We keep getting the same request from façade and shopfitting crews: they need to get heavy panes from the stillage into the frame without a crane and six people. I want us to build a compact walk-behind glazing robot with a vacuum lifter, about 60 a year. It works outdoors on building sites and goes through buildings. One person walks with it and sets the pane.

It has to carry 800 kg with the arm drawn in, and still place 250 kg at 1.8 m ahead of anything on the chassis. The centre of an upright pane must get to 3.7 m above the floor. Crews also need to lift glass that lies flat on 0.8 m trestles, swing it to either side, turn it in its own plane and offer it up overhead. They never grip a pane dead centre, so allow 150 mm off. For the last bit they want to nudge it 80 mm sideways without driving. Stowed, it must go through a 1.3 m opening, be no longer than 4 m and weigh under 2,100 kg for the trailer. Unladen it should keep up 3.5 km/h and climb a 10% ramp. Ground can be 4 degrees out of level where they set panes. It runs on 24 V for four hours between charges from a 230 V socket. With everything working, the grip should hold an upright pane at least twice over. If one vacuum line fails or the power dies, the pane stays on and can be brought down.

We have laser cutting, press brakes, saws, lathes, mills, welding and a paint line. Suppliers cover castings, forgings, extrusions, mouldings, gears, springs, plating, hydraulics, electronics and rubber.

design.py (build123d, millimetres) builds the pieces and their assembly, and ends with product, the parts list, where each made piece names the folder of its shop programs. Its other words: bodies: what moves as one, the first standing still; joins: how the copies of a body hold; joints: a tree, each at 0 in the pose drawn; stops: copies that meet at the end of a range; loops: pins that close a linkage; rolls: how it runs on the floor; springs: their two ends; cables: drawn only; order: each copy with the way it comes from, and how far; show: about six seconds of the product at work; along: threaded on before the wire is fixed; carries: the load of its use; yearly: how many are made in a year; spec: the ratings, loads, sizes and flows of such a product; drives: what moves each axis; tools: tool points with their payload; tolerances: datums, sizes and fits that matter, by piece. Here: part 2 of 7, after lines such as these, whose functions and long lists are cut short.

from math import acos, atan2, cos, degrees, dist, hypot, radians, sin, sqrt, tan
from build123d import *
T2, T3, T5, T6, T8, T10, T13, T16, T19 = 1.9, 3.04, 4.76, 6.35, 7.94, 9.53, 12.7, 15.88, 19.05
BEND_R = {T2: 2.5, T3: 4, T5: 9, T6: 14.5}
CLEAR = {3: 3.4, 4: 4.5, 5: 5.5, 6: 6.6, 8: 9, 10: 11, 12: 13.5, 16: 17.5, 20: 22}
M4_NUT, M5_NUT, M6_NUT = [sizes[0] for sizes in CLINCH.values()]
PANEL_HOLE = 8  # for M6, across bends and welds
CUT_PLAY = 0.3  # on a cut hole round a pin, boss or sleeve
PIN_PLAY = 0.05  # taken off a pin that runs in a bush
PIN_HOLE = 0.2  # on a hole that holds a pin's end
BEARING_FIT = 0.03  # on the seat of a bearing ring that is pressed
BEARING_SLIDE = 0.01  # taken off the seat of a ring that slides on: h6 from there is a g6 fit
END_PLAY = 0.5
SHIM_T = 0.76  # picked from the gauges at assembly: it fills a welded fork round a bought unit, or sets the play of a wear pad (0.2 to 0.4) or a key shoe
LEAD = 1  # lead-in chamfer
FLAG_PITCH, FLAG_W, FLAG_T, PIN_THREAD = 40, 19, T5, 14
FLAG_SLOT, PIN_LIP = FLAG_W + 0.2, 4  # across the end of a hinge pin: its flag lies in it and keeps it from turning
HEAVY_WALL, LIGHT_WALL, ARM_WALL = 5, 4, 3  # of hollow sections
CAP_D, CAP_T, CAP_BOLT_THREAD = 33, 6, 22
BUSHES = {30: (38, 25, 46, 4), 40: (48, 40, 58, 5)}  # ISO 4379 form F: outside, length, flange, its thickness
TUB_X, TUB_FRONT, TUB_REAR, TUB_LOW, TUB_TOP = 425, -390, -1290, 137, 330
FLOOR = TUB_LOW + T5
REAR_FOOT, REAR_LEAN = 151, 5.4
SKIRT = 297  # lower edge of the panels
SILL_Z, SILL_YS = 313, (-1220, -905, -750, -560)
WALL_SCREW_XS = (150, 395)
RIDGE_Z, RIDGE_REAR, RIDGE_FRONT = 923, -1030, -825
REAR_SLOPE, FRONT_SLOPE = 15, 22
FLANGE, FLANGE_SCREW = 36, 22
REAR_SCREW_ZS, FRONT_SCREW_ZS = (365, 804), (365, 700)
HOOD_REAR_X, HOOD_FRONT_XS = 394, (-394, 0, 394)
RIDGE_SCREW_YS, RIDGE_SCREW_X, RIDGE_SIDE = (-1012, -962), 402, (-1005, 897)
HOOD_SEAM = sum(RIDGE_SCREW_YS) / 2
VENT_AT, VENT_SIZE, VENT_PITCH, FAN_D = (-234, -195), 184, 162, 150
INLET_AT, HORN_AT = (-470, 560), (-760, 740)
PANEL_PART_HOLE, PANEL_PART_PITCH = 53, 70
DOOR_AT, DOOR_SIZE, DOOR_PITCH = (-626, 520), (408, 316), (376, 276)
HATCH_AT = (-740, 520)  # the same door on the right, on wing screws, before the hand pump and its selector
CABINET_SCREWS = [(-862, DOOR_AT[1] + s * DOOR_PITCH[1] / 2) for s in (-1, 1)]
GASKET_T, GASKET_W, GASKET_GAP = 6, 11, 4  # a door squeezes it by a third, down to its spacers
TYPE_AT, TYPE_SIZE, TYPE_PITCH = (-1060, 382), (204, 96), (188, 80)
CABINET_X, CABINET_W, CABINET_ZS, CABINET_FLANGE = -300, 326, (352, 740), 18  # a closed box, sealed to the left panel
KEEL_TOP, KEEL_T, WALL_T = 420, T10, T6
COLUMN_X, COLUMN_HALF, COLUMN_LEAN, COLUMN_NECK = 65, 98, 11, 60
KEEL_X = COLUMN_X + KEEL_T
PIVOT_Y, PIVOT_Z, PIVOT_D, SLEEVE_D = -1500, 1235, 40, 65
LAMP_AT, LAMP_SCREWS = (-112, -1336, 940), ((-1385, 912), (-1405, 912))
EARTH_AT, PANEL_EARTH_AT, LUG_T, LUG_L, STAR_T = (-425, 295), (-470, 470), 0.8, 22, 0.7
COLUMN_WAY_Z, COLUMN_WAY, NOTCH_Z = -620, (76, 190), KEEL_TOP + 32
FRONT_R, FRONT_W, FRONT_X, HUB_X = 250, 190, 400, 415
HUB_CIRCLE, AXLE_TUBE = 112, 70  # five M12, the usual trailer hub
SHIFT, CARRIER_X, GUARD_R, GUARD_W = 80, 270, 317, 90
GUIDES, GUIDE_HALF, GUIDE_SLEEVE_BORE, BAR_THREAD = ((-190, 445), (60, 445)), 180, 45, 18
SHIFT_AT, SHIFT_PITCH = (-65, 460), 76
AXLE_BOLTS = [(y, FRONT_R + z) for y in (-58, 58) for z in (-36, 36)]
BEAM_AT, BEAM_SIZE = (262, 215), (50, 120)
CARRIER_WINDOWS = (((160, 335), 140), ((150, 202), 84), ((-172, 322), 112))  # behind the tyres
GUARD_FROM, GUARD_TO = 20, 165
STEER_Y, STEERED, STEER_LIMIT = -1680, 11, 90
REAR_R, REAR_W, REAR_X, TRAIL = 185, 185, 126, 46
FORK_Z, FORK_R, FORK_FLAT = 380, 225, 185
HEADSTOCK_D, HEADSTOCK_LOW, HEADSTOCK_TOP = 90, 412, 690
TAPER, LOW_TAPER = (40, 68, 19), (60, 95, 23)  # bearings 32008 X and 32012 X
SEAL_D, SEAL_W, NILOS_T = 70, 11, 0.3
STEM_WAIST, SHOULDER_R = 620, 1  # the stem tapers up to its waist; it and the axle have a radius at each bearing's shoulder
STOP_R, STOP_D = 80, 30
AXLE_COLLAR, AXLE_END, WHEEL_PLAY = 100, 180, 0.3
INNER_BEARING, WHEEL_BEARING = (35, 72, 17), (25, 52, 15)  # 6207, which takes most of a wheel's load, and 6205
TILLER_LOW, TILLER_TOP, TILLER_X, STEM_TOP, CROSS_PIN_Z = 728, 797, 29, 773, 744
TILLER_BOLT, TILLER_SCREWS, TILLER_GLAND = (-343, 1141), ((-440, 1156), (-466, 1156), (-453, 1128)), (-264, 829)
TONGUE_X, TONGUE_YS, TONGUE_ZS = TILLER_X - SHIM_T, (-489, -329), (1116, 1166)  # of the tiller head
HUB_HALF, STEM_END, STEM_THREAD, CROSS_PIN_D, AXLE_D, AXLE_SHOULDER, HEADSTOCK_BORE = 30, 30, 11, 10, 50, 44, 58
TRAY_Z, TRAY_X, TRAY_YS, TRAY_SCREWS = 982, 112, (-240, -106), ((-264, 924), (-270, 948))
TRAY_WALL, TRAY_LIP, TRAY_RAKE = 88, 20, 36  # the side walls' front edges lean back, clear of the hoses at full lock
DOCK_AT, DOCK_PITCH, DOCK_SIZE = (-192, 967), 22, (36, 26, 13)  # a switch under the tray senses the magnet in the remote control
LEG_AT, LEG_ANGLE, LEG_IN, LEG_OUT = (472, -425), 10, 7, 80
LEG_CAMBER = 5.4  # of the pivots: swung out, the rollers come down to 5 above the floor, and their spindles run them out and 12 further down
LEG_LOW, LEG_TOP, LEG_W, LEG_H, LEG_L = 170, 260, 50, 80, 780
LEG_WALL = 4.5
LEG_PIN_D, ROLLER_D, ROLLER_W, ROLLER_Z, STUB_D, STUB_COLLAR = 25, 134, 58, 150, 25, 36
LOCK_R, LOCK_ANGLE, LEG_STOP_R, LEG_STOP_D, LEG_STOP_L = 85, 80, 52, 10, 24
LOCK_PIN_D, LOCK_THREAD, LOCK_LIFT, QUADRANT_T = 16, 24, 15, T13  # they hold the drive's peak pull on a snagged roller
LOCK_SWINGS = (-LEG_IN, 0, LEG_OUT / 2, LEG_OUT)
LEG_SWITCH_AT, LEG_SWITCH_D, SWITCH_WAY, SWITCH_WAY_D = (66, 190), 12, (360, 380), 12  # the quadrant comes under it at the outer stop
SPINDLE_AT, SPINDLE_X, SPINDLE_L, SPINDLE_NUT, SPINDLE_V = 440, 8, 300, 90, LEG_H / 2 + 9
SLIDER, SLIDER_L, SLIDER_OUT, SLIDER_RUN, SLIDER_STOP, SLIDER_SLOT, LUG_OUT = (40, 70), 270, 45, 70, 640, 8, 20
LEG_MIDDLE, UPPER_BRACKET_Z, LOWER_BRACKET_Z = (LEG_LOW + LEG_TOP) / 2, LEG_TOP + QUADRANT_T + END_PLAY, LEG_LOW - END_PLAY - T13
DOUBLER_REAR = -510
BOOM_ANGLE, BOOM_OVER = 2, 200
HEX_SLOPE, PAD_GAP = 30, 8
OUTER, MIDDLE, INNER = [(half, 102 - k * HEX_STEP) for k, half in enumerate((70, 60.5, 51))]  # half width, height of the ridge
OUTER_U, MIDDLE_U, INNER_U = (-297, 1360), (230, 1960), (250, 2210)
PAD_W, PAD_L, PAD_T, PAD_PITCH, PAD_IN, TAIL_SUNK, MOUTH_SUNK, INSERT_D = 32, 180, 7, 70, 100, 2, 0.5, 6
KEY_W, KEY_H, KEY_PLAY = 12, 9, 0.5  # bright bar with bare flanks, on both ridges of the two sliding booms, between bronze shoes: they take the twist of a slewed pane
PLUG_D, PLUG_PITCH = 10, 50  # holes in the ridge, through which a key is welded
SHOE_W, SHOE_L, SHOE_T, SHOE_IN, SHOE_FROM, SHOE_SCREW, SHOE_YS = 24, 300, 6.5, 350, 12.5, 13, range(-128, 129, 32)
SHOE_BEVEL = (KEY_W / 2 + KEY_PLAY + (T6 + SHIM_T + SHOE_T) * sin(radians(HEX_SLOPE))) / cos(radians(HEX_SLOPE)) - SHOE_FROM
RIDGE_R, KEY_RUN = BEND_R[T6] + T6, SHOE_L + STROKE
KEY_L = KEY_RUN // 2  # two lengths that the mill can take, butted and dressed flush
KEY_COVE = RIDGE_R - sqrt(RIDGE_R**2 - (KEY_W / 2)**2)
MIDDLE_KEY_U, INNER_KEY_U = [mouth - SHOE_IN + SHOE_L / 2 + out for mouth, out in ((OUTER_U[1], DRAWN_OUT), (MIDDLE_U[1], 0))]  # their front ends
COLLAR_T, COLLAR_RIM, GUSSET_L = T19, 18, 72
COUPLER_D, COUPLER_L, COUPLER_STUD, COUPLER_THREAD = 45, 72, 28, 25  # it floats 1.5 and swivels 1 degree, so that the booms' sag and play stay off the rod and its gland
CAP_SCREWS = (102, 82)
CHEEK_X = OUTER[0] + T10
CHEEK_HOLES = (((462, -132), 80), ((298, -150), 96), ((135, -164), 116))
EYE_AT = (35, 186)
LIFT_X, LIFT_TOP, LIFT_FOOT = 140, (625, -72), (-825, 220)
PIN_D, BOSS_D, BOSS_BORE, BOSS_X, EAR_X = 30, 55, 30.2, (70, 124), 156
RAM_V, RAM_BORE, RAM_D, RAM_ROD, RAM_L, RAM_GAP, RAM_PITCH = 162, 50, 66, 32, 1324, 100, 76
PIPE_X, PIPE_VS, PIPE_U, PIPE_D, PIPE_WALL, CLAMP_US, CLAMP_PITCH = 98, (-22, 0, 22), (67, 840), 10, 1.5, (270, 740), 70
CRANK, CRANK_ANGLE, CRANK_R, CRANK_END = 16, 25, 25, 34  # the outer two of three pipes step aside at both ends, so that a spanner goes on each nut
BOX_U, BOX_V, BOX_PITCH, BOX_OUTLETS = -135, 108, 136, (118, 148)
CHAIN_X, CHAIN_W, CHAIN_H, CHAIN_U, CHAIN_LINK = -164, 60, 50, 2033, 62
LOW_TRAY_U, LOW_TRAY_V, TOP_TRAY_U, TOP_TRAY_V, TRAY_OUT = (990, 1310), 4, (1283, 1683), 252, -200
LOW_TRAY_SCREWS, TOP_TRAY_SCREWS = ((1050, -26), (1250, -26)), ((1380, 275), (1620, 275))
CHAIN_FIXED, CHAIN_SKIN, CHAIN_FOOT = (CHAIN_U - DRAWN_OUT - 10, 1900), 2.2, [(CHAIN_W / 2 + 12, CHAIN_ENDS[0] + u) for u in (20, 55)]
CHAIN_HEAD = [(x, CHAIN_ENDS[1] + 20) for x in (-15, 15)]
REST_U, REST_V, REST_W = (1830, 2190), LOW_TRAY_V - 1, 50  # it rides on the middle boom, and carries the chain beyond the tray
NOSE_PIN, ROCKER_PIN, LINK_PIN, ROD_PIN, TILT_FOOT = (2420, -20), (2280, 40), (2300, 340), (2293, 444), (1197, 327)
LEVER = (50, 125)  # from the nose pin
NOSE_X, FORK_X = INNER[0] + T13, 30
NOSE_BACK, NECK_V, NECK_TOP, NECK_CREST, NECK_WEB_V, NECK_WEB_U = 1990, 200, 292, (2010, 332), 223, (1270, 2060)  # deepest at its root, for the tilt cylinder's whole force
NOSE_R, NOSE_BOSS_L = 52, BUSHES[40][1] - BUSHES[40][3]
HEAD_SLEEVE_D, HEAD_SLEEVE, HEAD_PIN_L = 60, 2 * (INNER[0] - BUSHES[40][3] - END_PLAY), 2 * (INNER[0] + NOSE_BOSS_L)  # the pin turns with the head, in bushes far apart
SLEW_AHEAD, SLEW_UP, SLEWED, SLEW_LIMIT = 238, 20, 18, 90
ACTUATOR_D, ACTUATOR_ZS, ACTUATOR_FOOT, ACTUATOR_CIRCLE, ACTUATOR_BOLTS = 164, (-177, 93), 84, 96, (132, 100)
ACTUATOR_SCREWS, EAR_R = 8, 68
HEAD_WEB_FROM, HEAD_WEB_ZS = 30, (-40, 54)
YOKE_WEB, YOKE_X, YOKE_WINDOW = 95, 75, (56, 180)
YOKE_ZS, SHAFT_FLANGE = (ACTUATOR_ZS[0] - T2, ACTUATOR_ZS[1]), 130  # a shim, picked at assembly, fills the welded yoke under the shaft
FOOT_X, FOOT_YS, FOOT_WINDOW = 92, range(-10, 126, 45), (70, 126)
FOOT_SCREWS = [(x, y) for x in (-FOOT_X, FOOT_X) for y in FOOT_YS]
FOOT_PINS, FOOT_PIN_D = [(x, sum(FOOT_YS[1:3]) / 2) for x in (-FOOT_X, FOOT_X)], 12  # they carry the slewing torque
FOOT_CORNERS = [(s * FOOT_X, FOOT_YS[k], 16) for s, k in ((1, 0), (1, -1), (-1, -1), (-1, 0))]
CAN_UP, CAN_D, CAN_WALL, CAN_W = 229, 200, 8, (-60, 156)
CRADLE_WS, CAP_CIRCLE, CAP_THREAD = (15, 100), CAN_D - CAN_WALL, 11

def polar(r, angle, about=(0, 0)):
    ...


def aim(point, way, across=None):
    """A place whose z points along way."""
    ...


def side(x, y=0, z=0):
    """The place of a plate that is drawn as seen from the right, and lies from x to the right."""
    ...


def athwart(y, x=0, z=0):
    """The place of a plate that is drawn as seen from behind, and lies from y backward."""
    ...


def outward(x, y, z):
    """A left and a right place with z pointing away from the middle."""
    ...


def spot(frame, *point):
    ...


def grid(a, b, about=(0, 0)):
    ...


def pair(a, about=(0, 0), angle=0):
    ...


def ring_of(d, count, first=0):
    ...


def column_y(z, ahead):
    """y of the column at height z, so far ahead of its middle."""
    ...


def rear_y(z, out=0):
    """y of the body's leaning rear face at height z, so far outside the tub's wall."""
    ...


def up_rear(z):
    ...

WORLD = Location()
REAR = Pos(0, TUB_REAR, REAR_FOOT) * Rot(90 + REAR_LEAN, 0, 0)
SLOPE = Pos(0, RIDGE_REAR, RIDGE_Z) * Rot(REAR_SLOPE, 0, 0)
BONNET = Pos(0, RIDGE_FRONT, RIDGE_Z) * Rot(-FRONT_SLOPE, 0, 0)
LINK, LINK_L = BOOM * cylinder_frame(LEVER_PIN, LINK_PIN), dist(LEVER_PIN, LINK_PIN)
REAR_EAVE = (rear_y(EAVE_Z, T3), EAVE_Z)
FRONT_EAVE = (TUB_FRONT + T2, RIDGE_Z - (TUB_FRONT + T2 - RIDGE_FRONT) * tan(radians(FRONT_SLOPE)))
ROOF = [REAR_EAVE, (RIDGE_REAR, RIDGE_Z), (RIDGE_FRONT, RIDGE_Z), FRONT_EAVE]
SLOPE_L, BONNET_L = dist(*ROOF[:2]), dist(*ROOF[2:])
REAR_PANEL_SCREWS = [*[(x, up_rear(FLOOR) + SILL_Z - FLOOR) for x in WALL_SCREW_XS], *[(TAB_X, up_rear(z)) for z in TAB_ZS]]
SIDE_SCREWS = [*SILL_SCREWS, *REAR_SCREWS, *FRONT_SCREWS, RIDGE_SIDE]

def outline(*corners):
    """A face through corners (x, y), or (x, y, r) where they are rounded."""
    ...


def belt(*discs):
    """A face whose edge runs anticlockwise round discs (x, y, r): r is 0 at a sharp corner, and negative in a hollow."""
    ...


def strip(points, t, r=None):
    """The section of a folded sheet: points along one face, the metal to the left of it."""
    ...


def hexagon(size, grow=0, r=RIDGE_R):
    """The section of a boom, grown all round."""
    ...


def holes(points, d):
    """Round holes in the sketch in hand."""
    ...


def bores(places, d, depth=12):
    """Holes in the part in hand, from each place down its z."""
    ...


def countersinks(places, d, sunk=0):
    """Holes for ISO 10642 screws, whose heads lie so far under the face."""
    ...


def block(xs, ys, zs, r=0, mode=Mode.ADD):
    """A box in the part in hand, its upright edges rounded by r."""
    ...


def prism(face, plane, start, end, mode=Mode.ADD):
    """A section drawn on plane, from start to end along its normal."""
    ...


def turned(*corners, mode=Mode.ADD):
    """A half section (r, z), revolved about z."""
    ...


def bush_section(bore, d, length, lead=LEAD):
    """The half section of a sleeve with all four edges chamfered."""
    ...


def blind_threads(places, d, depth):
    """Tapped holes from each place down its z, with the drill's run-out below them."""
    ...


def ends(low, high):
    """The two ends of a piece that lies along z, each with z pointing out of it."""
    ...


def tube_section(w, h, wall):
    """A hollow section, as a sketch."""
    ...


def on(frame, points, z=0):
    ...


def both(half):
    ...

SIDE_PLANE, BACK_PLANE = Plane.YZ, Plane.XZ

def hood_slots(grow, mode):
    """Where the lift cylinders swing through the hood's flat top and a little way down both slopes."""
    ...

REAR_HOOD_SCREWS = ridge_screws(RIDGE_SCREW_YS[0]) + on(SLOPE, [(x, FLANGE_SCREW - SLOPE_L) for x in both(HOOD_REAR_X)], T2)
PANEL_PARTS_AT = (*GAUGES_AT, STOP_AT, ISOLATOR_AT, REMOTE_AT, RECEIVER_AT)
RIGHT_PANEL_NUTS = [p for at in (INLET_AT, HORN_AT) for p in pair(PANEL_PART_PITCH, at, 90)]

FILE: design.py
def make_rear_hood():
    notch = column_y(REAR_EAVE[1] + 15, COLUMN_HALF + 4) - REAR_EAVE[0]
    with BuildPart() as hood:
        prism(strip([*ROOF[:2], (HOOD_SEAM - 0.5, RIDGE_Z)], T2), SIDE_PLANE, *both(TUB_X + T2))
        hood_slots(0, Mode.SUBTRACT)
        with BuildSketch(Plane(SLOPE)):
            with Locations((0, -SLOPE_L)):
                RectangleRounded(2 * COLUMN_X + 4, 2 * round(notch), 4)
            with Locations(VENT_AT):
                Circle(FAN_D / 2)
            with Locations(*grid(VENT_PITCH, VENT_PITCH, VENT_AT)):
                Circle(CLEAR[5] / 2)
            with Locations(*PANEL_PARTS_AT):
                Circle(PANEL_PART_HOLE / 2)
            with Locations(*[p for at in PANEL_PARTS_AT for p in pair(PANEL_PART_PITCH, at, 90)]):
                Circle(M4_NUT / 2)
        extrude(amount=T2, mode=Mode.SUBTRACT)
        bores(REAR_HOOD_SCREWS, PANEL_HOLE)
    return hood.part


def make_slot_trim(way):
    """On the front hood (1) or the rear one (-1)."""
    with BuildPart() as reach:
        hood_slots(14, Mode.ADD)
    with BuildPart() as trim:
        prism(strip([spot(SLOPE, 0, -80, T2)[1:], (RIDGE_REAR - T2 * tan(radians(REAR_SLOPE / 2)), RIDGE_Z + T2), (RIDGE_FRONT + T2 * tan(radians(FRONT_SLOPE / 2)), RIDGE_Z + T2),
                     spot(BONNET, 0, 80, T2)[1:]], 4, BEND_R[T2] + T2), SIDE_PLANE, 0, 2 * LIFT_X)
        add(reach.part, mode=Mode.INTERSECT)
        hood_slots(-6, Mode.SUBTRACT)
        split(bisect_by=Plane((0, HOOD_SEAM + way / 2, 0), z_dir=(0, way, 0)))
    return trim.part


DOORWAY = (CABINET_W, DOOR_SIZE[1] - 2 * GASKET_W - 4)


def side_panel(door_at, *fittings):
    with BuildPart() as panel:
        with BuildSketch():
            add(outline((rear_y(SKIRT, T3), SKIRT, 3), (FRONT_EAVE[0], SKIRT, 3), *[(y, z, 4) for y, z in ROOF[::-1]]))
            holes(SIDE_SCREWS, PANEL_HOLE)
            with Locations(door_at):
                RectangleRounded(*DOORWAY, 10, mode=Mode.SUBTRACT)
            for points, d in fittings:
                holes(points, d)
        extrude(amount=T2)
    return panel.part


def make_left_panel():
    return side_panel(DOOR_AT, (grid(*DOOR_PITCH, DOOR_AT), PANEL_HOLE), (CABINET_SCREWS, CLEAR[6]), (grid(*TYPE_PITCH, TYPE_AT), M4_NUT))


def make_right_panel():
    return side_panel(HATCH_AT, (grid(*DOOR_PITCH, HATCH_AT), M6_NUT), ([INLET_AT, HORN_AT], PANEL_PART_HOLE), (RIGHT_PANEL_NUTS, M4_NUT), ([PANEL_EARTH_AT], 6))


def rear_panel(hand):
    """Drawn in the frame of the rear face: y up it, z out of it."""
    top = spot(REAR.inverse(), 0, *REAR_EAVE)[1]
    edge, low, turn = TUB_X - T3 - BEND_R[T3], up_rear(SKIRT), 90 + REAR_LEAN - REAR_SLOPE
    with BuildPart() as panel:
        prism(strip([polar(FLANGE, -turn, (top, T3)), (top, T3), (low, T3)], T3), SIDE_PLANE, COLUMN_X + 1, edge - 4)
        prism(strip([(TUB_X, T3 - FLANGE), (TUB_X, T3), (edge - 10, T3)], T3), BACK_PLANE, -top + 16, -up_rear(TUB_TOP + 8))
        block((edge - 10, TUB_X), (low, up_rear(TUB_TOP)), (0, T3))
        block((0, KEEL_X + 1), (0, up_rear(KEEL_TOP + 3)), (0, T3), mode=Mode.SUBTRACT)
        bores(on(WORLD, REAR_PANEL_SCREWS, T3), PANEL_HOLE)
        bores([REAR.inverse() * side(TUB_X, rear_y(z, T3 - FLANGE_SCREW), z) for z in REAR_SCREW_ZS], M6_NUT)
        bores([REAR.inverse() * SLOPE * Pos(HOOD_REAR_X, FLANGE_SCREW - SLOPE_L)], M6_NUT)
        if hand < 0:
            mirror(about=Plane.YZ, mode=Mode.REPLACE)
    return panel.part


def make_left_rear_panel():
    return rear_panel(-1)


def make_right_rear_panel():
    return rear_panel(1)


SWITCH_WAYS = [aim((x, FRONT_EAVE[0], SWITCH_WAY[1]), (0, 1, 0)) for x in both(SWITCH_WAY[0])]


def make_front_panel():
    (y, top), edge = FRONT_EAVE, TUB_X - T2 - BEND_R[T2]
    with BuildPart() as panel:
        prism(strip([(y, SKIRT), (y, top), polar(FLANGE, 180 - FRONT_SLOPE, FRONT_EAVE)], T2), SIDE_PLANE, *both(edge - 4))
        prism(strip([(TUB_X, y - FLANGE), (TUB_X, y), (-TUB_X, y), (-TUB_X, y - FLANGE)], T2), Plane.XY, TUB_TOP + 8, top - 16)
        block(both(KEEL_X + 2), (y - T2, y), (SKIRT, NOTCH_Z), mode=Mode.SUBTRACT)
        bores([aim((s * x, y, SILL_Z), (0, 1, 0)) for s in (-1, 1) for x in WALL_SCREW_XS], PANEL_HOLE)
        bores(SWITCH_WAYS, SWITCH_WAY_D)
        bores([at for z in FRONT_SCREW_ZS for at in outward(TUB_X, y - FLANGE_SCREW, z)], M6_NUT)
        bores(on(BONNET, [(x, BONNET_L - FLANGE_SCREW) for x in HOOD_FRONT_XS]), M6_NUT)
    return panel.part


def make_ridge_bracket():
    with BuildPart() as bracket:
        prism(strip([(0, -FLANGE - 4), (0, 0), (-FLANGE - 4, 0)], T3), BACK_PLANE, *both(40))
        bores(on(WORLD, [(RIDGE_SCREW_X - TUB_X, y - HOOD_SEAM) for y in RIDGE_SCREW_YS]), M6_NUT)
        bores([side(0, s * (RIDGE_SIDE[0] - HOOD_SEAM), RIDGE_SIDE[1] - RIDGE_Z) for s in (-1, 1)], M6_NUT)
    return bracket.part


def make_door():
    with BuildPart() as door:
        with BuildSketch():
            RectangleRounded(*DOOR_SIZE, 8)
            holes(grid(*DOOR_PITCH), PANEL_HOLE)
        extrude(amount=T3)
    return door.part


def make_door_gasket():
    with BuildPart() as gasket:
        with BuildSketch():
            RectangleRounded(*[size + 2 * GASKET_W for size in DOORWAY], 10 + GASKET_W)
            RectangleRounded(*DOORWAY, 10, mode=Mode.SUBTRACT)
        extrude(amount=GASKET_T)
    return gasket.part


def make_type_plate():
    with BuildPart() as plate:
        with BuildSketch():
            RectangleRounded(*TYPE_SIZE, 4)
            holes(grid(*TYPE_PITCH), CLEAR[4])
        extrude(amount=T2)
    return plate.part


def make_vent_frame():
    with BuildPart() as frame:
        with BuildSketch():
            RectangleRounded(VENT_SIZE, VENT_SIZE, 5)
            RectangleRounded(FAN_D, FAN_D, 5, mode=Mode.SUBTRACT)
            holes(grid(VENT_PITCH, VENT_PITCH), CLEAR[5])
        extrude(amount=T2)
    return frame.part


def make_vent_grille():
    with BuildPart() as grille:
        with BuildSketch():
            RectangleRounded(VENT_SIZE - 2, VENT_SIZE - 2, 5)
            with GridLocations(0, 13, 1, 11):
                SlotOverall(FAN_D - 6, 6, mode=Mode.SUBTRACT)
            holes(grid(VENT_PITCH, VENT_PITCH), CLEAR[5])
        extrude(amount=T2)
    return grille.part


def make_lamp_bracket():
    x, y, z = LAMP_AT
    with BuildPart() as bracket:
        prism(strip([(-COLUMN_X, z - 40), (-COLUMN_X, z), (x - 26, z)], T5), BACK_PLANE, -y - 26, -LAMP_SCREWS[1][0] + 10)
        block((x - 30, -COLUMN_X - 30), (y - 90, y - 30), (z - 10, z + 5), mode=Mode.SUBTRACT)
        bores(on(side(-COLUMN_X), LAMP_SCREWS), CLEAR[5])
        bores([Pos(x, y, z)], 16)
    return bracket.part


# ================================================================ axle carrier
def make_carrier_plate():
    with BuildPart() as plate:
        with BuildSketch():
            with Locations((0, FRONT_R)):
                Circle(GUARD_R)
            add(outline((-GUARD_R, 300), (-120, 150, 30), (GUARD_R, 140), (GUARD_R, 2 * GUARD_R), (-GUARD_R, 2 * GUARD_R)), mode=Mode.INTERSECT)
            with Locations((0, FRONT_R - 100 - CUT_PLAY)):
                SlotCenterToCenter(200, AXLE_TUBE + 2 * CUT_PLAY, rotation=90, mode=Mode.SUBTRACT)  # the axle tube comes up this slot and bears on its end
            holes(AXLE_BOLTS, CLEAR[12])
            holes(GUIDES[1:], PIVOT_D + PIN_HOLE)
            with Locations(GUIDES[0]):
                SlotCenterToCenter(2, PIVOT_D + PIN_HOLE, mode=Mode.SUBTRACT)  # takes up the pitch of the welded sleeves
            holes([SHIFT_AT], CLEAR[12])
            for at, d in CARRIER_WINDOWS:
                holes([at], d)
        extrude(amount=T13)
    return plate.part


def make_axle_shim():
    with BuildPart() as shim:
        with BuildSketch():
            with Locations((0, FRONT_R)):
                RectangleRounded(152, 108, 14)
            with Locations((0, FRONT_R + 50)):
                SlotCenterToCenter(100, AXLE_TUBE + 4, rotation=90, mode=Mode.SUBTRACT)
            holes(AXLE_BOLTS, CLEAR[12])
        extrude(amount=SHIM_T)
    return shim.part


def make_carrier_beam():
    with BuildPart() as beam:
        extrude(tube_section(*BEAM_SIZE, LIGHT_WALL), amount=2 * CARRIER_X)
    return beam.part


def make_mudguard():
    with BuildPart() as guard:
        with BuildSketch():
            Circle(GUARD_R + T3)
            Circle(GUARD_R, mode=Mode.SUBTRACT)
            add(outline((0, 0), *[polar(2 * GUARD_R, a) for a in (GUARD_FROM, 90, GUARD_TO)]), mode=Mode.INTERSECT)
        extrude(amount=GUARD_W)
    return guard.part


def make_guide_bar():
    r, length = (PIVOT_D - PIN_PLAY) / 2, 2 * (CARRIER_X + T13) - 0.4
    with BuildPart() as bar:
        turned((0, 0), (r - LEAD, 0), (r, LEAD), (r, length - LEAD), (r - LEAD, length), (0, length))
        blind_threads(ends(0, length), 8, BAR_THREAD)
    return bar.part


def make_bar_cap():
    with BuildPart() as cap:
        with BuildSketch():
            Circle(27)
            holes([(0, 0)], CLEAR[8])
        extrude(amount=T5)
    return cap.part


# ================================================================ steering
def make_fork_plate():
    over = degrees(0.5 / STOP_R)
    with BuildPart() as plate:
        with BuildSketch():
            Circle(FORK_R)
            Rectangle(2 * FORK_R, 2 * FORK_FLAT, mode=Mode.INTERSECT)
            holes([(0, 0)], SEAL_D + CUT_PLAY)
            SlotArc(Edge.make_circle(STOP_R, start_angle=90 - STEER_LIMIT + over, end_angle=90 + STEER_LIMIT - over), STOP_D + 1, mode=Mode.SUBTRACT)
        extrude(amount=T19)
    return plate.part


def make_fork_web():
    with BuildPart() as web:
        with BuildSketch():
            add(outline((-178, FORK_Z), (-178, 120, 15), (70, 120, 40), (158, FORK_Z)))
            holes([(-TRAIL, REAR_R)], AXLE_D + CUT_PLAY)
        extrude(amount=T19)
    return web.part


def make_rear_axle():
    big, small = [(bearing[0] - BEARING_SLIDE) / 2 for bearing in (INNER_BEARING, WHEEL_BEARING)]
    collar, end = AXLE_COLLAR, AXLE_END + WHEEL_PLAY
    with BuildPart() as axle:
        half = [(AXLE_D / 2, collar - 14), (AXLE_SHOULDER / 2, collar - 4), (AXLE_SHOULDER / 2, collar), (big, collar, SHOULDER_R), (big, collar + INNER_BEARING[2] + 2),
                (small, AXLE_END - WHEEL_BEARING[2] - 5), (small, end - LEAD), (small - LEAD, end), (0, end)]
        turned(*[(x, -z, *r) for x, z, *r in half[::-1]], *half)
        blind_threads(ends(-end, end), 10, CAP_BOLT_THREAD)
    return axle.part


def make_axle_cap():
    with BuildPart() as cap:
        turned(*bush_section(CLEAR[10], CAP_D, CAP_T, 0.5))
    return cap.part


def make_stem():
    shoulder, seat, tight, end = HEADSTOCK_LOW + SEAL_W, (TAPER[0] - BEARING_SLIDE) / 2, (LOW_TAPER[0] + BEARING_FIT) / 2, (STEM_END - PIN_PLAY) / 2
    with BuildPart() as stem:
        turned((0, FORK_Z), (SEAL_D / 2, FORK_Z), (SEAL_D / 2, shoulder - LEAD), (SEAL_D / 2 - LEAD, shoulder), (tight, shoulder, SHOULDER_R), (tight, shoulder + LOW_TAPER[2]), (seat, STEM_WAIST),
               (seat, HEADSTOCK_TOP + 11), (18, HEADSTOCK_TOP + 13), (18, TILLER_LOW), (end, TILLER_LOW), (end, STEM_TOP - LEAD), (end - LEAD, STEM_TOP), (0, STEM_TOP))
        blind_threads([Pos(0, 0, STEM_TOP)], 8, STEM_THREAD)
        bores([athwart(-HUB_HALF, z=CROSS_PIN_Z)], CROSS_PIN_D, 2 * HUB_HALF)
    return stem.part


def make_tiller_hub():
    with BuildPart() as hub:
        block(both(TILLER_X), both(HUB_HALF), (TILLER_LOW, TILLER_TOP))
        bores([Pos(0, 0, TILLER_TOP)], STEM_END, TILLER_TOP - TILLER_LOW)
        bores([athwart(-HUB_HALF, z=CROSS_PIN_Z)], CROSS_PIN_D, 2 * HUB_HALF)
    return hub.part


TILLER_BACK = [(-31, TILLER_LOW), (-282, 742), (-357, 1071), (-411, 1095)]
TILLER_FRONT = [(-30, TILLER_TOP), (-160, TILLER_TOP), (-232, 914), (-277, 1082), (-326, 1174), (-435, 1174)]


def make_tiller_side():
    with BuildPart() as plate:
        with BuildSketch():
            add(outline((30, TILLER_LOW), (30, TILLER_TOP), *[(y, z, 6) for y, z in TILLER_FRONT[1:-1]], (-485, 1174, 10), (-485, 1112, 10), *[(y, z, 7) for y, z in TILLER_BACK[::-1]]))
            holes([TILLER_BOLT], CLEAR[12])
            holes(TILLER_SCREWS, CLEAR[8])
            holes([TILLER_GLAND], 20)
            holes(TRAY_SCREWS, 6)
        extrude(amount=T6)
    return plate.part


def make_tiller_spine():
    with BuildPart() as spine:
        prism(strip(TILLER_BACK[2::-1], T3), SIDE_PLANE, *both(TILLER_X))
    return spine.part


def make_tiller_front():
    with BuildPart() as front:
        prism(strip(TILLER_FRONT, T3), SIDE_PLANE, *both(TILLER_X))
    return front.part


def make_tiller_shim():
    (rear, front), (low, top) = TONGUE_YS, TONGUE_ZS
    with BuildPart() as shim:
        with BuildSketch():
            add(outline((rear + 8, low, 3), (front, low, 3), (front, top, 3), (rear + 8, top, 3)))
            holes([TILLER_BOLT], CLEAR[12])
            holes(TILLER_SCREWS, CLEAR[8])
        extrude(amount=SHIM_T)
    return shim.part


def make_remote_tray():
    (rear, front), edge = TRAY_YS, TRAY_X - T2 - BEND_R[T2]
    with BuildPart() as tray:
        prism(strip([(-TRAY_X, TRAY_Z + TRAY_WALL), (-TRAY_X, TRAY_Z), (TRAY_X, TRAY_Z), (TRAY_X, TRAY_Z + TRAY_WALL)], T2), BACK_PLANE, -front, -rear - 8)
        prism(outline((front, TRAY_Z + 8), (front, TRAY_Z + TRAY_WALL), (front - TRAY_RAKE, TRAY_Z + TRAY_WALL)), SIDE_PLANE, *both(TRAY_X), mode=Mode.SUBTRACT)
        prism(strip([(rear - 22, TRAY_Z + 96), (rear, TRAY_Z), (front + 8, TRAY_Z), (front + 8, TRAY_Z + TRAY_LIP)], T2), SIDE_PLANE, *both(edge - 3))  # the front lip
        bores(on(WORLD, grid(130, 70, (0, (rear + front) / 2)), TRAY_Z + T2), 8)  # drains
    return tray.part


def tray_foot(hand):
    x = -TILLER_X - T6
    with BuildPart() as foot:
        prism(strip([(x, 908), (x, TRAY_Z), (x - 55, TRAY_Z)], T2), BACK_PLANE, 165, 286)
        prism(outline((-165, 902), (-165, TRAY_Z - 14), (-248, 908), (-248, 902)), SIDE_PLANE, x - 5, x + 1, mode=Mode.SUBTRACT)
        bores(on(side(x), TRAY_SCREWS), CLEAR[6])
        if hand > 0:
            bores(on(side(x), pair(DOCK_PITCH, DOCK_AT)), CLEAR[4])
            mirror(about=Plane.YZ, mode=Mode.REPLACE)
    return foot.part


def make_left_tray_foot():
    return tray_foot(-1)


def make_right_tray_foot():
    return tray_foot(1)


# ================================================================ stabilisers
def from_leg(r, angle):
    """A point about the right pivot, so many degrees outward from straight back."""
    return polar(r, angle - 90)


def leg_bracket(top):
    wall = (TUB_X - LEG_AT[0] - ((UPPER_BRACKET_Z if top else LOWER_BRACKET_Z) - LEG_MIDDLE) * sin(radians(LEG_CAMBER))) / cos(radians(LEG_CAMBER))
    with BuildPart() as bracket:
        with BuildSketch():
            if top:
                add(belt((wall, -75, 0), (*from_leg(LOCK_R, LOCK_ANGLE), 26), (*from_leg(*LEG_SWITCH_AT), 20), (wall, 34, 0)))
                holes([from_leg(LOCK_R, LOCK_ANGLE)], LOCK_THREAD)
                holes([from_leg(LEG_STOP_R, LOCK_ANGLE)], LEG_STOP_D)
                holes([from_leg(*LEG_SWITCH_AT)], LEG_SWITCH_D)
                holes([from_leg(FLAG_PITCH, -20)], 8)
            else:
                add(belt((wall, -75, 0), (0, 0, 34), (wall, 34, 0)))
            holes([(0, 0)], LEG_PIN_D + PIN_HOLE)
        extrude(amount=T13)
    return bracket.part


def make_upper_leg_bracket():
    return leg_bracket(True)


def make_lower_leg_bracket():
    return leg_bracket(False)


def make_leg_doubler():  # backs the tub's side behind a stabiliser's brackets
    low, front = FLOOR + BEND_R[T5] + 1, TUB_FRONT - WALL_T
    with BuildPart() as doubler:
        with BuildSketch():
            add(outline((DOUBLER_REAR, low, 6), (front, low), (front, TUB_TOP - 5), (DOUBLER_REAR, TUB_TOP - 5, 6)))
            holes([EARTH_AT], 6)
        extrude(amount=T13)
    return doubler.part


def make_leg_hub():
    with BuildPart() as hub:
        block(both(LEG_W / 2), both(LEG_W / 2), (LEG_LOW, LEG_TOP))
        bores([Pos(0, 0, LEG_TOP)], LEG_PIN_D, LEG_TOP - LEG_LOW)
    return hub.part


def make_leg_quadrant():
    lock, over = LOCK_ANGLE - LEG_ANGLE, degrees(0.25 / LEG_STOP_R)
    with BuildPart() as quadrant:
        with BuildSketch():
            add(belt((0, 0, 43), *[(*from_leg(LOCK_R, lock - swing), 22) for swing in (LEG_OUT, LEG_OUT / 2, -LEG_IN)]))
            holes([(0, 0)], LEG_PIN_D)  # reamed with the hub, so that the pin is borne close to the upper bracket
            holes([from_leg(LOCK_R, lock - swing) for swing in LOCK_SWINGS], LOCK_PIN_D + 0.5)
            SlotArc(Edge.make_circle(LEG_STOP_R, start_angle=lock - 90 - LEG_OUT + over, end_angle=lock - 90 + LEG_IN - over), LEG_STOP_D + 0.5, mode=Mode.SUBTRACT)
        extrude(amount=QUADRANT_T)
    return quadrant.part


LEG_DROP = degrees(atan2(LEG_MIDDLE - ROLLER_Z, LEG_L - LEG_W / 2))
LEG_TUBE = hypot(LEG_MIDDLE - ROLLER_Z, LEG_L - LEG_W / 2)
LEG_MOUTH = LEG_TUBE - SLIDER_OUT

def make_leg_tube():
    with BuildPart() as tube:
        extrude(Pos(0, 0, -10) * tube_section(LEG_W, LEG_H, LEG_WALL), amount=LEG_MOUTH + 10)
        split(bisect_by=Plane(Rot(-LEG_DROP, 0, 0)), keep=Keep.TOP)
        bores([athwart(-LEG_H / 2, z=SLIDER_STOP)], 6, LEG_WALL)
    return tube.part


def make_leg_slider():  # the screw in its slot keeps it in the leg
    with BuildPart() as slider:
        extrude(Pos(0, 0, LEG_TUBE - SLIDER_L) * tube_section(*SLIDER, LIGHT_WALL), amount=SLIDER_L + 10)
        split(bisect_by=Plane(Pos(0, 0, LEG_TUBE) * Rot(-LEG_DROP, 0, 0)), keep=Keep.BOTTOM)
        with BuildSketch(Plane.XZ.offset(SLIDER[1] / 2)):
            with Locations((0, SLIDER_STOP - SLIDER_RUN / 2)):
                SlotOverall(SLIDER_RUN + 6, SLIDER_SLOT, rotation=90)
        extrude(amount=-LIGHT_WALL, mode=Mode.SUBTRACT)
    return slider.part


def make_spindle_lug():
    half, top = SLIDER[0] / 2 - 2 * LIGHT_WALL, SLIDER[1] / 2
    with BuildPart() as lug:
        with BuildSketch():
            add(belt((-half, top, 0), (half, top, 0), (SPINDLE_X, SPINDLE_V, 13)))
            holes([(SPINDLE_X, SPINDLE_V)], CLEAR[12])
        extrude(amount=T10)
    return lug.part


def make_leg_end():
    with BuildPart() as end:
        with BuildSketch():
            RectangleRounded(*SLIDER, 2 * LIGHT_WALL)
            holes([(0, 0)], 20 + CUT_PLAY)
        extrude(amount=T8)
    return end.part


def make_roller_stub():
    r, end = STUB_D / 2 - 0.3, 8 + ROLLER_W + 1
    with BuildPart() as stub:
        turned((0, -T8), (10, -T8), (10, 0), (STUB_COLLAR / 2, 0), (STUB_COLLAR / 2, 8), (r, 8), (r, end - LEAD), (r - LEAD, end), (0, end))
        blind_threads([Pos(0, 0, end)], 10, CAP_BOLT_THREAD)
    return stub.part


def make_roller():
    r, bore = ROLLER_D / 2, STUB_D / 2
    with BuildPart() as roller:
        turned((bore, 0), (r, 0, 12), (r, ROLLER_W - 8, 12), (32, ROLLER_W - 8), (26, ROLLER_W), (bore, ROLLER_W))
    return roller.part


# ================================================================ pins
def pin(d, length):
    """Its flag is screwed into the slot, whose floor lies at z = 0."""
    r = (d - PIN_PLAY) / 2
    with BuildPart() as shaft:
        turned((0, -length), (r - 2 * LEAD, -length), (r, 2 * LEAD - length), (r, PIN_LIP - LEAD), (r - LEAD, PIN_LIP), (0, PIN_LIP))
        block(both(d), both(FLAG_SLOT / 2), (0, PIN_LIP), mode=Mode.SUBTRACT)
        blind_threads([WORLD], 8, PIN_THREAD)
    return shaft.part


def make_pivot_pin():
    return pin(PIVOT_D, 2 * CHEEK_X)


def make_nose_pin():
    return pin(PIN_D, 2 * NOSE_X)


def make_head_pin():
    r = (PIVOT_D - PIN_PLAY) / 2
    with BuildPart() as shaft:
        turned((0, 0), (r - 2 * LEAD, 0), (r, 2 * LEAD), (r, HEAD_PIN_L - 2 * LEAD), (r - 2 * LEAD, HEAD_PIN_L), (0, HEAD_PIN_L))
        bores([athwart(-PIVOT_D / 2, z=HEAD_PIN_L / 2)], CROSS_PIN_D, PIVOT_D)
    return shaft.part


def make_link_pin():
    return pin(PIN_D, 2 * (FORK_X + T13))


def make_leg_pin():
    return pin(LEG_PIN_D, UPPER_BRACKET_Z + T13 - LOWER_BRACKET_Z)


def make_pin_flag():
    with BuildPart() as flag:
        with BuildSketch():
            add(belt((-4, 0, FLAG_W / 2), (FLAG_PITCH + 1, 0, FLAG_W / 2)))
            holes([(0, 0), (FLAG_PITCH, 0)], CLEAR[8])
        extrude(amount=FLAG_T)
    return flag.part


# ================================================================ boom
def pad_places(size, inner, u, lift=0):
    """On the four sloping faces of a boom, z out of the face, opposite the middle of those of the inner tube."""
    along = inner[0] / cos(radians(HEX_SLOPE)) / 2 + (size[1] - inner[1]) * sin(radians(HEX_SLOPE))
    return [Rot(0, half, 0) * Pos(0, u, size[1]) * Rot(0, s * HEX_SLOPE, 0) * Pos(s * along, 0, lift) for half in (0, 180) for s in (-1, 1)]


def pad_screws(places, z=0):
    return [at for place in places for at in on(place, pair(PAD_PITCH, angle=90), z)]


def shoe_places(size, span, back=0):
    """On the inner faces of a boom beside both ridges, behind its mouth pads: x down the slope, z into the boom."""
    return [Rot(0, half, 0) * Pos(0, span[1] - SHOE_IN - back, size[1]) * Rot(0, 0, turn) * Rot(0, HEX_SLOPE, 0) * Pos(SHOE_FROM, 0, -T6) * Rot(180, 0, 0) for half in (0, 180) for turn in (180, 0)]


def shoe_screws(places, sunk=0, ys=SHOE_YS):
    return [place * Pos(SHOE_SCREW, y, sunk - T6) * Rot(180, 0, 0) for place in places for y in ys]


def shoe_stops(size, span, sunk=0):
    """A set screw behind each shoe stops it with its holes under those of the boom."""
    return shoe_screws(shoe_places(size, span, SHOE_L / 2 + 3), sunk, [0])


def plug_places(size, front):
    """On the ridge, under a key that ends at front."""
    return [Pos(0, front - back, crest(size)) for back in range(PLUG_PITCH // 2, KEY_RUN, PLUG_PITCH)]


def crest(size):
    """The height of a boom's rounded ridge."""
    return size[1] - RIDGE_R * (1 / cos(radians(HEX_SLOPE)) - 1)


def boom_half(size, span, inside=None, padded=False, key=None):
    """The upper half of a boom; the lower one is the same piece turned over."""
    half, ridge = size
    eave = ridge - half * tan(radians(HEX_SLOPE))
    with BuildPart() as shell:
        prism(strip([(half, 0), (half, eave), (0, ridge), (-half, eave), (-half, 0)], T6), BACK_PLANE, -span[1], -span[0])
        if inside:
            countersinks(pad_screws(pad_places(size, inside, span[1] - PAD_IN)[:2]), 5, MOUTH_SUNK)  # the outer boom's pads slide over the middle one's heads
            countersinks(shoe_screws(shoe_places(size, span)[:2]), 6, MOUTH_SUNK)
            bores(shoe_stops(size, span)[:2], 6, 8)
        if padded:
            bores(pad_screws(pad_places(size, size, span[0] + PAD_IN)[:2]), 6, 8)
        if key:
            bores(plug_places(size, key), PLUG_D, 8)
    return shell.part


def make_outer_half():
    return boom_half(OUTER, OUTER_U, MIDDLE)


def make_middle_half(key=MIDDLE_KEY_U):
    return boom_half(MIDDLE, MIDDLE_U, INNER, True, key)


def make_inner_half(key=INNER_KEY_U):
    return boom_half(INNER, INNER_U, None, True, key)


def make_pad_shim():
    with BuildPart() as shim:
        with BuildSketch():
            RectangleRounded(PAD_W, PAD_L, 2)
            holes(pair(PAD_PITCH, angle=90), CLEAR[6])
        extrude(amount=SHIM_T)
    return shim.part


def make_tail_pad():
    with BuildPart() as pad:
        Box(PAD_W, PAD_L, PAD_T, align=(Align.CENTER, Align.CENTER, Align.MIN))
        countersinks(pad_screws([WORLD], PAD_T), 6, TAIL_SUNK)
    return pad.part


def make_mouth_pad():
    with BuildPart() as pad:
        Box(PAD_W, PAD_L, PAD_T, align=(Align.CENTER, Align.CENTER, Align.MIN))
        bores(pad_screws([WORLD], PAD_T), INSERT_D)
    return pad.part


def make_boom_key():  # its cove seats on the ridge
    with BuildPart() as key:
        with BuildSketch():
            Rectangle(KEY_W, KEY_H)
            holes([(0, KEY_COVE - KEY_H / 2 - RIDGE_R)], 2 * RIDGE_R)
        extrude(amount=KEY_L)
    return key.part


def make_shoe_shim():
    with BuildPart() as shim:
        with BuildSketch():
            with Locations((SHOE_W / 2, 0)):
                RectangleRounded(SHOE_W, SHOE_L, 2)
            holes([(SHOE_SCREW, y) for y in SHOE_YS], CLEAR[6])
        extrude(amount=SHIM_T)
    return shim.part


def make_key_shoe():
    heel = SHOE_T - SHOE_BEVEL / tan(radians(HEX_SLOPE))
    with BuildPart() as shoe:
        prism(outline((0, 0), (SHOE_W, 0), (SHOE_W, SHOE_T), (SHOE_BEVEL, SHOE_T), (0, heel)), BACK_PLANE, *both(SHOE_L / 2))
        bores([Pos(SHOE_SCREW, y, SHOE_T) for y in SHOE_YS], 6)
    return shoe.part


def make_tail_frame():
    with BuildPart() as frame:
        with BuildSketch():
            add(hexagon(OUTER, r=8))
            Circle(45, mode=Mode.SUBTRACT)
            with Locations((0, -OUTER[1])):
                SlotOverall(44, 10, rotation=90, mode=Mode.SUBTRACT)  # drains the raised boom
            holes(grid(*CAP_SCREWS), 8)
        extrude(amount=T8)
    return frame.part


def make_boom_cap():
    with BuildPart() as cap:
        with BuildSketch():
            add(hexagon(OUTER, r=8))
            holes(grid(*CAP_SCREWS), CLEAR[8])
        extrude(amount=T3)
    return cap.part


def make_cheek():
    with BuildPart() as cheek:
        with BuildSketch():
            add(belt((0, -BOOM_OVER, COLUMN_HALF), (25, -238, COLUMN_HALF), (196, -345, -60), (430, -130, 108), (*LIFT_TOP, 46), (690, 28, 20), (150, 78, -30), (*EYE_AT, 50), (-58, 28, 20)))
            for at, d in CHEEK_HOLES:
                holes([at], d)
            holes([EYE_AT], 50)
            holes([(0, -BOOM_OVER)], PIVOT_D + PIN_HOLE)
            holes([(0, FLAG_PITCH - BOOM_OVER)], 8)
            holes([LIFT_TOP], BOSS_D + CUT_PLAY)
            holes(pair(CLAMP_PITCH, (CLAMP_US[0], 0), 90), 6)
        extrude(amount=T10)
    return cheek.part


def make_ear_bracket():
    with BuildPart() as bracket:
        with BuildSketch():
            add(outline((EAR_X, -28), (EAR_X, 34, 10), (76, 92, 30), (22, 98), (22, 56), (CHEEK_X + 2, 56), (116, 24, 10), (130, -28)))
            add(hexagon(OUTER, CUT_PLAY / 2), mode=Mode.SUBTRACT)
        extrude(amount=T19)
    return bracket.part


def make_lift_ear():
    with BuildPart() as ear:
        with BuildSketch():
            add(belt((0, 0, 34), (24, 90, 8), (-24, 90, 8)))
            holes([(0, 0)], PIN_D + PIN_HOLE)
            holes([(0, FLAG_PITCH)], 8)
        extrude(amount=T13)
    return ear.part


def ram_seat(v, half=52, root=70):
    """A fork in the collar in hand that takes a telescope cylinder's flange."""
    way = 1 if v > 0 else -1
    add(outline((-half, way * root), (-half, v + way * 16, 10), (half, v + way * 16, 10), (half, way * root)))
    with Locations((0, v + way * 20)):
        SlotCenterToCenter(40, RAM_ROD + 6, rotation=90, mode=Mode.SUBTRACT)
    holes(pair(RAM_PITCH, (0, v)), CLEAR[12])


def make_outer_collar():
    with BuildPart() as collar:
        with BuildSketch():
            add(hexagon(OUTER, COLLAR_RIM))
            ram_seat(RAM_V)
            add(hexagon(OUTER, CUT_PLAY / 2), mode=Mode.SUBTRACT)
        extrude(amount=COLLAR_T)
    return collar.part


def make_middle_collar():
    with BuildPart() as collar:
        with BuildSketch():
            add(hexagon(MIDDLE, COLLAR_RIM))
            add(belt((-66, 55, 0), (66, 55, 0), (0, RAM_V, 34)))
            holes([(0, RAM_V)], CLEAR[20])
            ram_seat(-RAM_V, MIDDLE[0] + COLLAR_RIM, 0)
            add(outline((-MIDDLE[0], REST_V - T5), (CHAIN_X - REST_W / 2, REST_V - T5), (CHAIN_X - REST_W / 2, REST_V - 24, 8), (-MIDDLE[0], REST_V - 40)))
            add(hexagon(MIDDLE, CUT_PLAY / 2), mode=Mode.SUBTRACT)
        extrude(amount=COLLAR_T)
    return collar.part


def make_collar_gusset():
    ridge, top = crest(MIDDLE), RAM_V - COUPLER_D / 2 - 3.5
    with BuildPart() as gusset:
        with BuildSketch():
            add(outline((0, ridge), (0, top), (-24, top), (-GUSSET_L, ridge + 6), (-GUSSET_L, ridge)))
        extrude(amount=T13)
    return gusset.part


def make_fork_gusset():  # two of them carry the lower cylinder's thrust from the collar's fork into the middle boom's sides
    with BuildPart() as gusset:
        with BuildSketch():
            add(outline((0, 34), (-GUSSET_L, 34, 10), (-GUSSET_L, -40), (-12, -RAM_V - 6), (0, -RAM_V - 6)))
        extrude(amount=T10)
    return gusset.part


def make_ram_saddle():
    with BuildPart() as saddle:
        with BuildSketch():
            add(outline((-40, 70), (40, 70), (40, RAM_V - 8), (-40, RAM_V - 8)))
            holes([(0, RAM_V)], RAM_D + CUT_PLAY)
            add(hexagon(OUTER, CUT_PLAY / 2), mode=Mode.SUBTRACT)
        extrude(amount=T10)
    return saddle.part


def make_box_stand():
    foot = OUTER[1] - (55 - T3) * tan(radians(HEX_SLOPE))
    with BuildPart() as stand:
        prism(strip([(55, foot), (55, BOX_V), (-55, BOX_V), (-55, foot)], T3), BACK_PLANE, *both(BOX_PITCH / 2 + 12))
        bores(on(WORLD, pair(BOX_PITCH, angle=90), BOX_V), M5_NUT, T3)
    return stand.part


def make_clamp_pad():
    with BuildPart() as pad:
        with BuildSketch():
            RectangleRounded(30, CLAMP_PITCH + 24, 5)
            holes(pair(CLAMP_PITCH, angle=90), 6)
        extrude(amount=T10)
    return pad.part


def make_tray_pad():
    with BuildPart() as pad:
        with BuildSketch():
            RectangleRounded(50, 30, 5)
            holes([(0, 0)], 6)
        extrude(amount=T10)
    return pad.part


def make_oil_pipe():
    with BuildPart() as pipe:
        with BuildSketch():
            Circle(PIPE_D / 2)
            Circle(PIPE_D / 2 - PIPE_WALL, mode=Mode.SUBTRACT)
        extrude(amount=PIPE_U[1] - PIPE_U[0])
    return pipe.part


def make_cranked_pipe():
    """Its ends stand aside along x."""
    length, lead, step = PIPE_U[1] - PIPE_U[0], CRANK_END + CRANK_R * tan(radians(CRANK_ANGLE / 2)), CRANK / tan(radians(CRANK_ANGLE))
    with BuildPart() as pipe:
        with BuildLine(Plane.XZ) as path:
            FilletPolyline((CRANK, 0), (CRANK, lead), (0, lead + step), (0, length - lead - step), (CRANK, length - lead), (CRANK, length), radius=CRANK_R)
        with BuildSketch():
            with Locations((CRANK, 0)):
                Circle(PIPE_D / 2)
                Circle(PIPE_D / 2 - PIPE_WALL, mode=Mode.SUBTRACT)
        sweep(path=path.wire())
    return pipe.part


def make_chain_tray():
    with BuildPart() as tray:
        prism(strip([(-CHEEK_X, -42), (-CHEEK_X, LOW_TRAY_V), (TRAY_OUT, LOW_TRAY_V), (TRAY_OUT, LOW_TRAY_V + 58)], T3), BACK_PLANE, -LOW_TRAY_U[1], -LOW_TRAY_U[0])
        bores(on(side(-CHEEK_X), LOW_TRAY_SCREWS), PANEL_HOLE)
        bores(on(Pos(CHAIN_X, 0, 0), CHAIN_FOOT, LOW_TRAY_V), CLEAR[5])
    return tray.part


def make_chain_guide():
    with BuildPart() as guide:
        prism(strip([(TRAY_OUT, TOP_TRAY_V - 58), (TRAY_OUT, TOP_TRAY_V), (-NOSE_X, TOP_TRAY_V), (-NOSE_X, NECK_TOP)], T3), BACK_PLANE, -TOP_TRAY_U[1], -TOP_TRAY_U[0])
        bores(on(side(-NOSE_X), TOP_TRAY_SCREWS), PANEL_HOLE)
        bores(on(Pos(CHAIN_X, 0, 0), CHAIN_HEAD, TOP_TRAY_V + T3), CLEAR[5])
    return guide.part


def make_chain_rest():
    (rear, front), low = REST_U, REST_V - T5
    with BuildPart() as rest:
        prism(strip([(rear, low - 12), (rear + 36, low), (front - 36, low), (front, low - 12)], T5), SIDE_PLANE, *both(REST_W / 2))
    return rest.part


NOSE_FLAGS = ((ROCKER_PIN, 180), (TILT_FOOT, -45))
THRUST_U = MIDDLE_U[1] - COLLAR_T + RAM_GAP


def make_nose_plate():
    chin = NOSE_PIN[1] - NOSE_R
    with BuildPart() as plate:
        with BuildSketch():
            add(outline((NOSE_BACK, -200, 25), (2135, -200, 30), (2200, chin, 60), (NOSE_PIN[0], chin), (NOSE_PIN[0], NOSE_PIN[1]), (2300, 90, 40), (2236, 172, 60),
                        (*NECK_CREST, 120), (TILT_FOOT[0], NECK_TOP), (TILT_FOOT[0], NECK_V, 40), (NOSE_BACK, NECK_V, 40)))
            add(belt((*NOSE_PIN, NOSE_R), (*ROCKER_PIN, 55), (2280, -40, 20)))
            add(belt((*TILT_FOOT, 46), (1237, NECK_V + 41, 40), (1310, NECK_TOP - 30, 20)))
            holes([NOSE_PIN], SLEEVE_D + CUT_PLAY)
            holes([at for at, _ in NOSE_FLAGS], PIN_D + PIN_HOLE)
            holes([polar(FLAG_PITCH, angle, at) for at, angle in NOSE_FLAGS], 8)
            holes(TOP_TRAY_SCREWS, 6)
        extrude(amount=T13)
    return plate.part


def make_nose_boss():
    with BuildPart() as boss:
        turned(*bush_section(BUSHES[40][0], SLEEVE_D, NOSE_BOSS_L))
    return boss.part


def make_neck_web():
    with BuildPart() as web:
        with BuildSketch():
            Rectangle(2 * INNER[0], NECK_WEB_U[1] - NECK_WEB_U[0])
            with GridLocations(0, 120, 1, 6):
                Circle(28, mode=Mode.SUBTRACT)
        extrude(amount=T6)
    return web.part


def make_thrust_plate():
    with BuildPart() as plate:
        with BuildSketch():
            with Locations((0, 12)):
                Rectangle(2 * INNER[0], 90)
            holes([(0, 0)], CLEAR[20])
        extrude(amount=COLLAR_T)
    return plate.part


# ================================================================ tilt linkage and head
NOSE_SLEEVE = 2 * (INNER[0] - END_PLAY - BUSHES[30][3])
LINK_SLEEVE = 2 * (FORK_X - END_PLAY - BUSHES[30][3])


def make_nose_sleeve():
    with BuildPart() as sleeve:
        turned(*bush_section(BUSHES[30][0], BOSS_D, NOSE_SLEEVE))
    return sleeve.part


def make_head_sleeve():
    with BuildPart() as sleeve:
        turned(*bush_section(PIVOT_D, HEAD_SLEEVE_D, HEAD_SLEEVE))
        bores([athwart(-HEAD_SLEEVE_D / 2, z=HEAD_SLEEVE / 2)], CROSS_PIN_D, HEAD_SLEEVE_D)
    return sleeve.part


def make_link_sleeve():
    with BuildPart() as sleeve:
        turned(*bush_section(BUSHES[30][0], BOSS_D, LINK_SLEEVE))
    return sleeve.part


def make_rocker_plate():
    with BuildPart() as plate:
        with BuildSketch():
            add(belt((*ROCKER_PIN, 42), (2292, 250, 52), (*ROD_PIN, 35)))
            holes([ROCKER_PIN], BOSS_D + CUT_PLAY)
            holes([LINK_PIN, ROD_PIN], PIN_D + PIN_HOLE)
            holes([polar(FLAG_PITCH, -90, at) for at in (LINK_PIN, ROD_PIN)], 8)
        extrude(amount=T13)
    return plate.part


def make_link_plate():
    with BuildPart() as plate:
        with BuildSketch():
            add(belt((0, 0, 41), (-100, LINK_L / 2, 160), (0, LINK_L, 41), (-264, LINK_L / 2, -250)))
            holes([(0, 0), (0, LINK_L)], BOSS_D + CUT_PLAY)
        extrude(amount=T19)
    return plate.part


HEAD_FACE = SLEW_AHEAD - ACTUATOR_FOOT


def make_head_plate():
    with BuildPart() as plate:
        with BuildSketch():
            add(belt((0, 0, 48), (HEAD_FACE - T16, SLEW_UP - 70, 0), (HEAD_FACE - T16, SLEW_UP + 70, 0), (*LEVER, 36)))
            holes([(0, 0)], HEAD_SLEEVE_D + CUT_PLAY)
            holes([LEVER], PIN_D + PIN_HOLE)
            holes([polar(FLAG_PITCH, -45, LEVER)], 8)
        extrude(amount=T13)
    return plate.part


def make_head_web():  # two of them close the head to a box against the twist of a slewed pane
    with BuildPart() as web:
        with BuildSketch():
            with Locations((0, HEAD_WEB_FROM)):
                Rectangle(2 * FORK_X, HEAD_FACE - T16 - HEAD_WEB_FROM, align=(Align.CENTER, Align.MIN))
        extrude(amount=T13)
    return web.part


def make_head_face():
    with BuildPart() as plate:
        with BuildSketch():
            RectangleRounded(180, 148, 16)
            holes(grid(*ACTUATOR_BOLTS), CLEAR[16])
        extrude(amount=T16)
    return plate.part


def yoke_ear(top):
    with BuildPart() as ear:
        with BuildSketch():
            if top:
                add(belt((0, 0, EAR_R), *FOOT_CORNERS))
                holes(FOOT_SCREWS, CLEAR[12])
                holes(FOOT_PINS, FOOT_PIN_D)
            else:
                add(belt((0, 0, EAR_R), (YOKE_X - 8, YOKE_WEB + T16, 8), (8 - YOKE_X, YOKE_WEB + T16, 8)))
        extrude(amount=T19)
        countersinks(on(WORLD, ring_of(ACTUATOR_CIRCLE, ACTUATOR_SCREWS), T19), 12)
    return ear.part


def make_upper_ear():
    return yoke_ear(True)


def make_lower_ear():
    return yoke_ear(False)


def make_yoke_web():
    with BuildPart() as web:
        with BuildSketch():
            with Locations((0, sum(YOKE_ZS) / 2)):
                Rectangle(2 * YOKE_X - 20, YOKE_ZS[1] - YOKE_ZS[0])
                SlotOverall(*YOKE_WINDOW[::-1], rotation=90, mode=Mode.SUBTRACT)
        extrude(amount=T16)
    return web.part


def make_yoke_shim():
    with BuildPart() as shim:
        with BuildSketch():
            Circle(SHAFT_FLANGE / 2)
            holes(ring_of(ACTUATOR_CIRCLE, ACTUATOR_SCREWS), CLEAR[12])
        extrude(amount=T2)
    return shim.part


CAN_FOOT_Z = YOKE_ZS[1] + T19


def make_can_foot():
    with BuildPart() as foot:
        with BuildSketch():
            add(belt(*FOOT_CORNERS))
            holes(FOOT_SCREWS, 12)
            holes(FOOT_PINS, FOOT_PIN_D)
            with Locations((0, FOOT_PINS[0][1])):
                RectangleRounded(*FOOT_WINDOW, 12, mode=Mode.SUBTRACT)
        extrude(amount=T16)
    return foot.part


def make_can_cradle():
    with BuildPart() as cradle:
        with BuildSketch():
            low = CAN_FOOT_Z + T16 - CAN_UP
            add(outline((-88, low), (-88, -58), (-70, -40), (70, -40), (88, -58), (88, low)))
            holes([(0, 0)], CAN_D + CUT_PLAY)
            Rectangle(80, 400, mode=Mode.SUBTRACT)
            split(bisect_by=Plane.YZ)
        extrude(amount=T13)
    return cradle.part


PORT_W, PORT_SIZE, PORT_H = 60, (58, 86), 30
MOTOR_PORTS, PORT_PITCH, PORT_NECK, PORT_NECK_R = 86, 48, (40, 66), 9  # the valve's neck passes a window in the can, and is screwed to the motor's port face
PORT_WINDOW, PORT_FLAT, PORT_FLAT_L = [size + 2 for size in PORT_NECK], 95.5, 92  # a gasket on a milled flat closes the window
NECK_H = PORT_FLAT + GASKET_GAP - MOTOR_PORTS
OIL_PORTS, OIL_PORT_D, O_RING, O_RING_SEAT = pair(20), 8, (10, 2), 1.5
CAN_GLAND_W, GLAND_FLAT, GLAND_FLAT_L, CAN_DRAINS = 150, 99, 24, (50, 200)
PORT_FACE = aim((0, MOTOR_PORTS, -PORT_W), (0, 1, 0), (1, 0, 0))


def make_can():
    with BuildPart() as can:
        with BuildSketch():
            Circle(CAN_D / 2)
            Circle(CAN_D / 2 - CAN_WALL, mode=Mode.SUBTRACT)
        extrude(amount=CAN_W[1] - CAN_W[0])
        blind_threads(on(WORLD, ring_of(CAP_CIRCLE, 4, 45), CAN_W[1] - CAN_W[0]), 4, CAP_THREAD)
        block(both(CAN_D / 2), (PORT_FLAT, CAN_D / 2), (PORT_W - PORT_FLAT_L / 2, PORT_W + PORT_FLAT_L / 2), mode=Mode.SUBTRACT)
        with BuildSketch(BACK_PLANE.offset(-PORT_FLAT)):
            with Locations((0, PORT_W)):
                RectangleRounded(*PORT_WINDOW, PORT_NECK_R + 1)
        extrude(amount=CAN_WALL, mode=Mode.SUBTRACT)
        block((GLAND_FLAT, CAN_D / 2), both(CAN_D / 2), (CAN_GLAND_W - GLAND_FLAT_L / 2, CAN_GLAND_W + GLAND_FLAT_L / 2), mode=Mode.SUBTRACT)
        bores([side(GLAND_FLAT, 0, CAN_GLAND_W)], 12)
        bores([athwart(-CAN_D / 2, z=w) for w in CAN_DRAINS], 6)
    return can.part


def make_port_gasket():
    with BuildPart() as gasket:
        with BuildSketch():
            RectangleRounded(*PORT_SIZE, 4)
            RectangleRounded(*PORT_WINDOW, PORT_NECK_R + 1, mode=Mode.SUBTRACT)
        extrude(amount=GASKET_T)
    return gasket.part


FLANGE_CLAMPS = ring_of(168, 4)  # holes that hold the flange on the mill
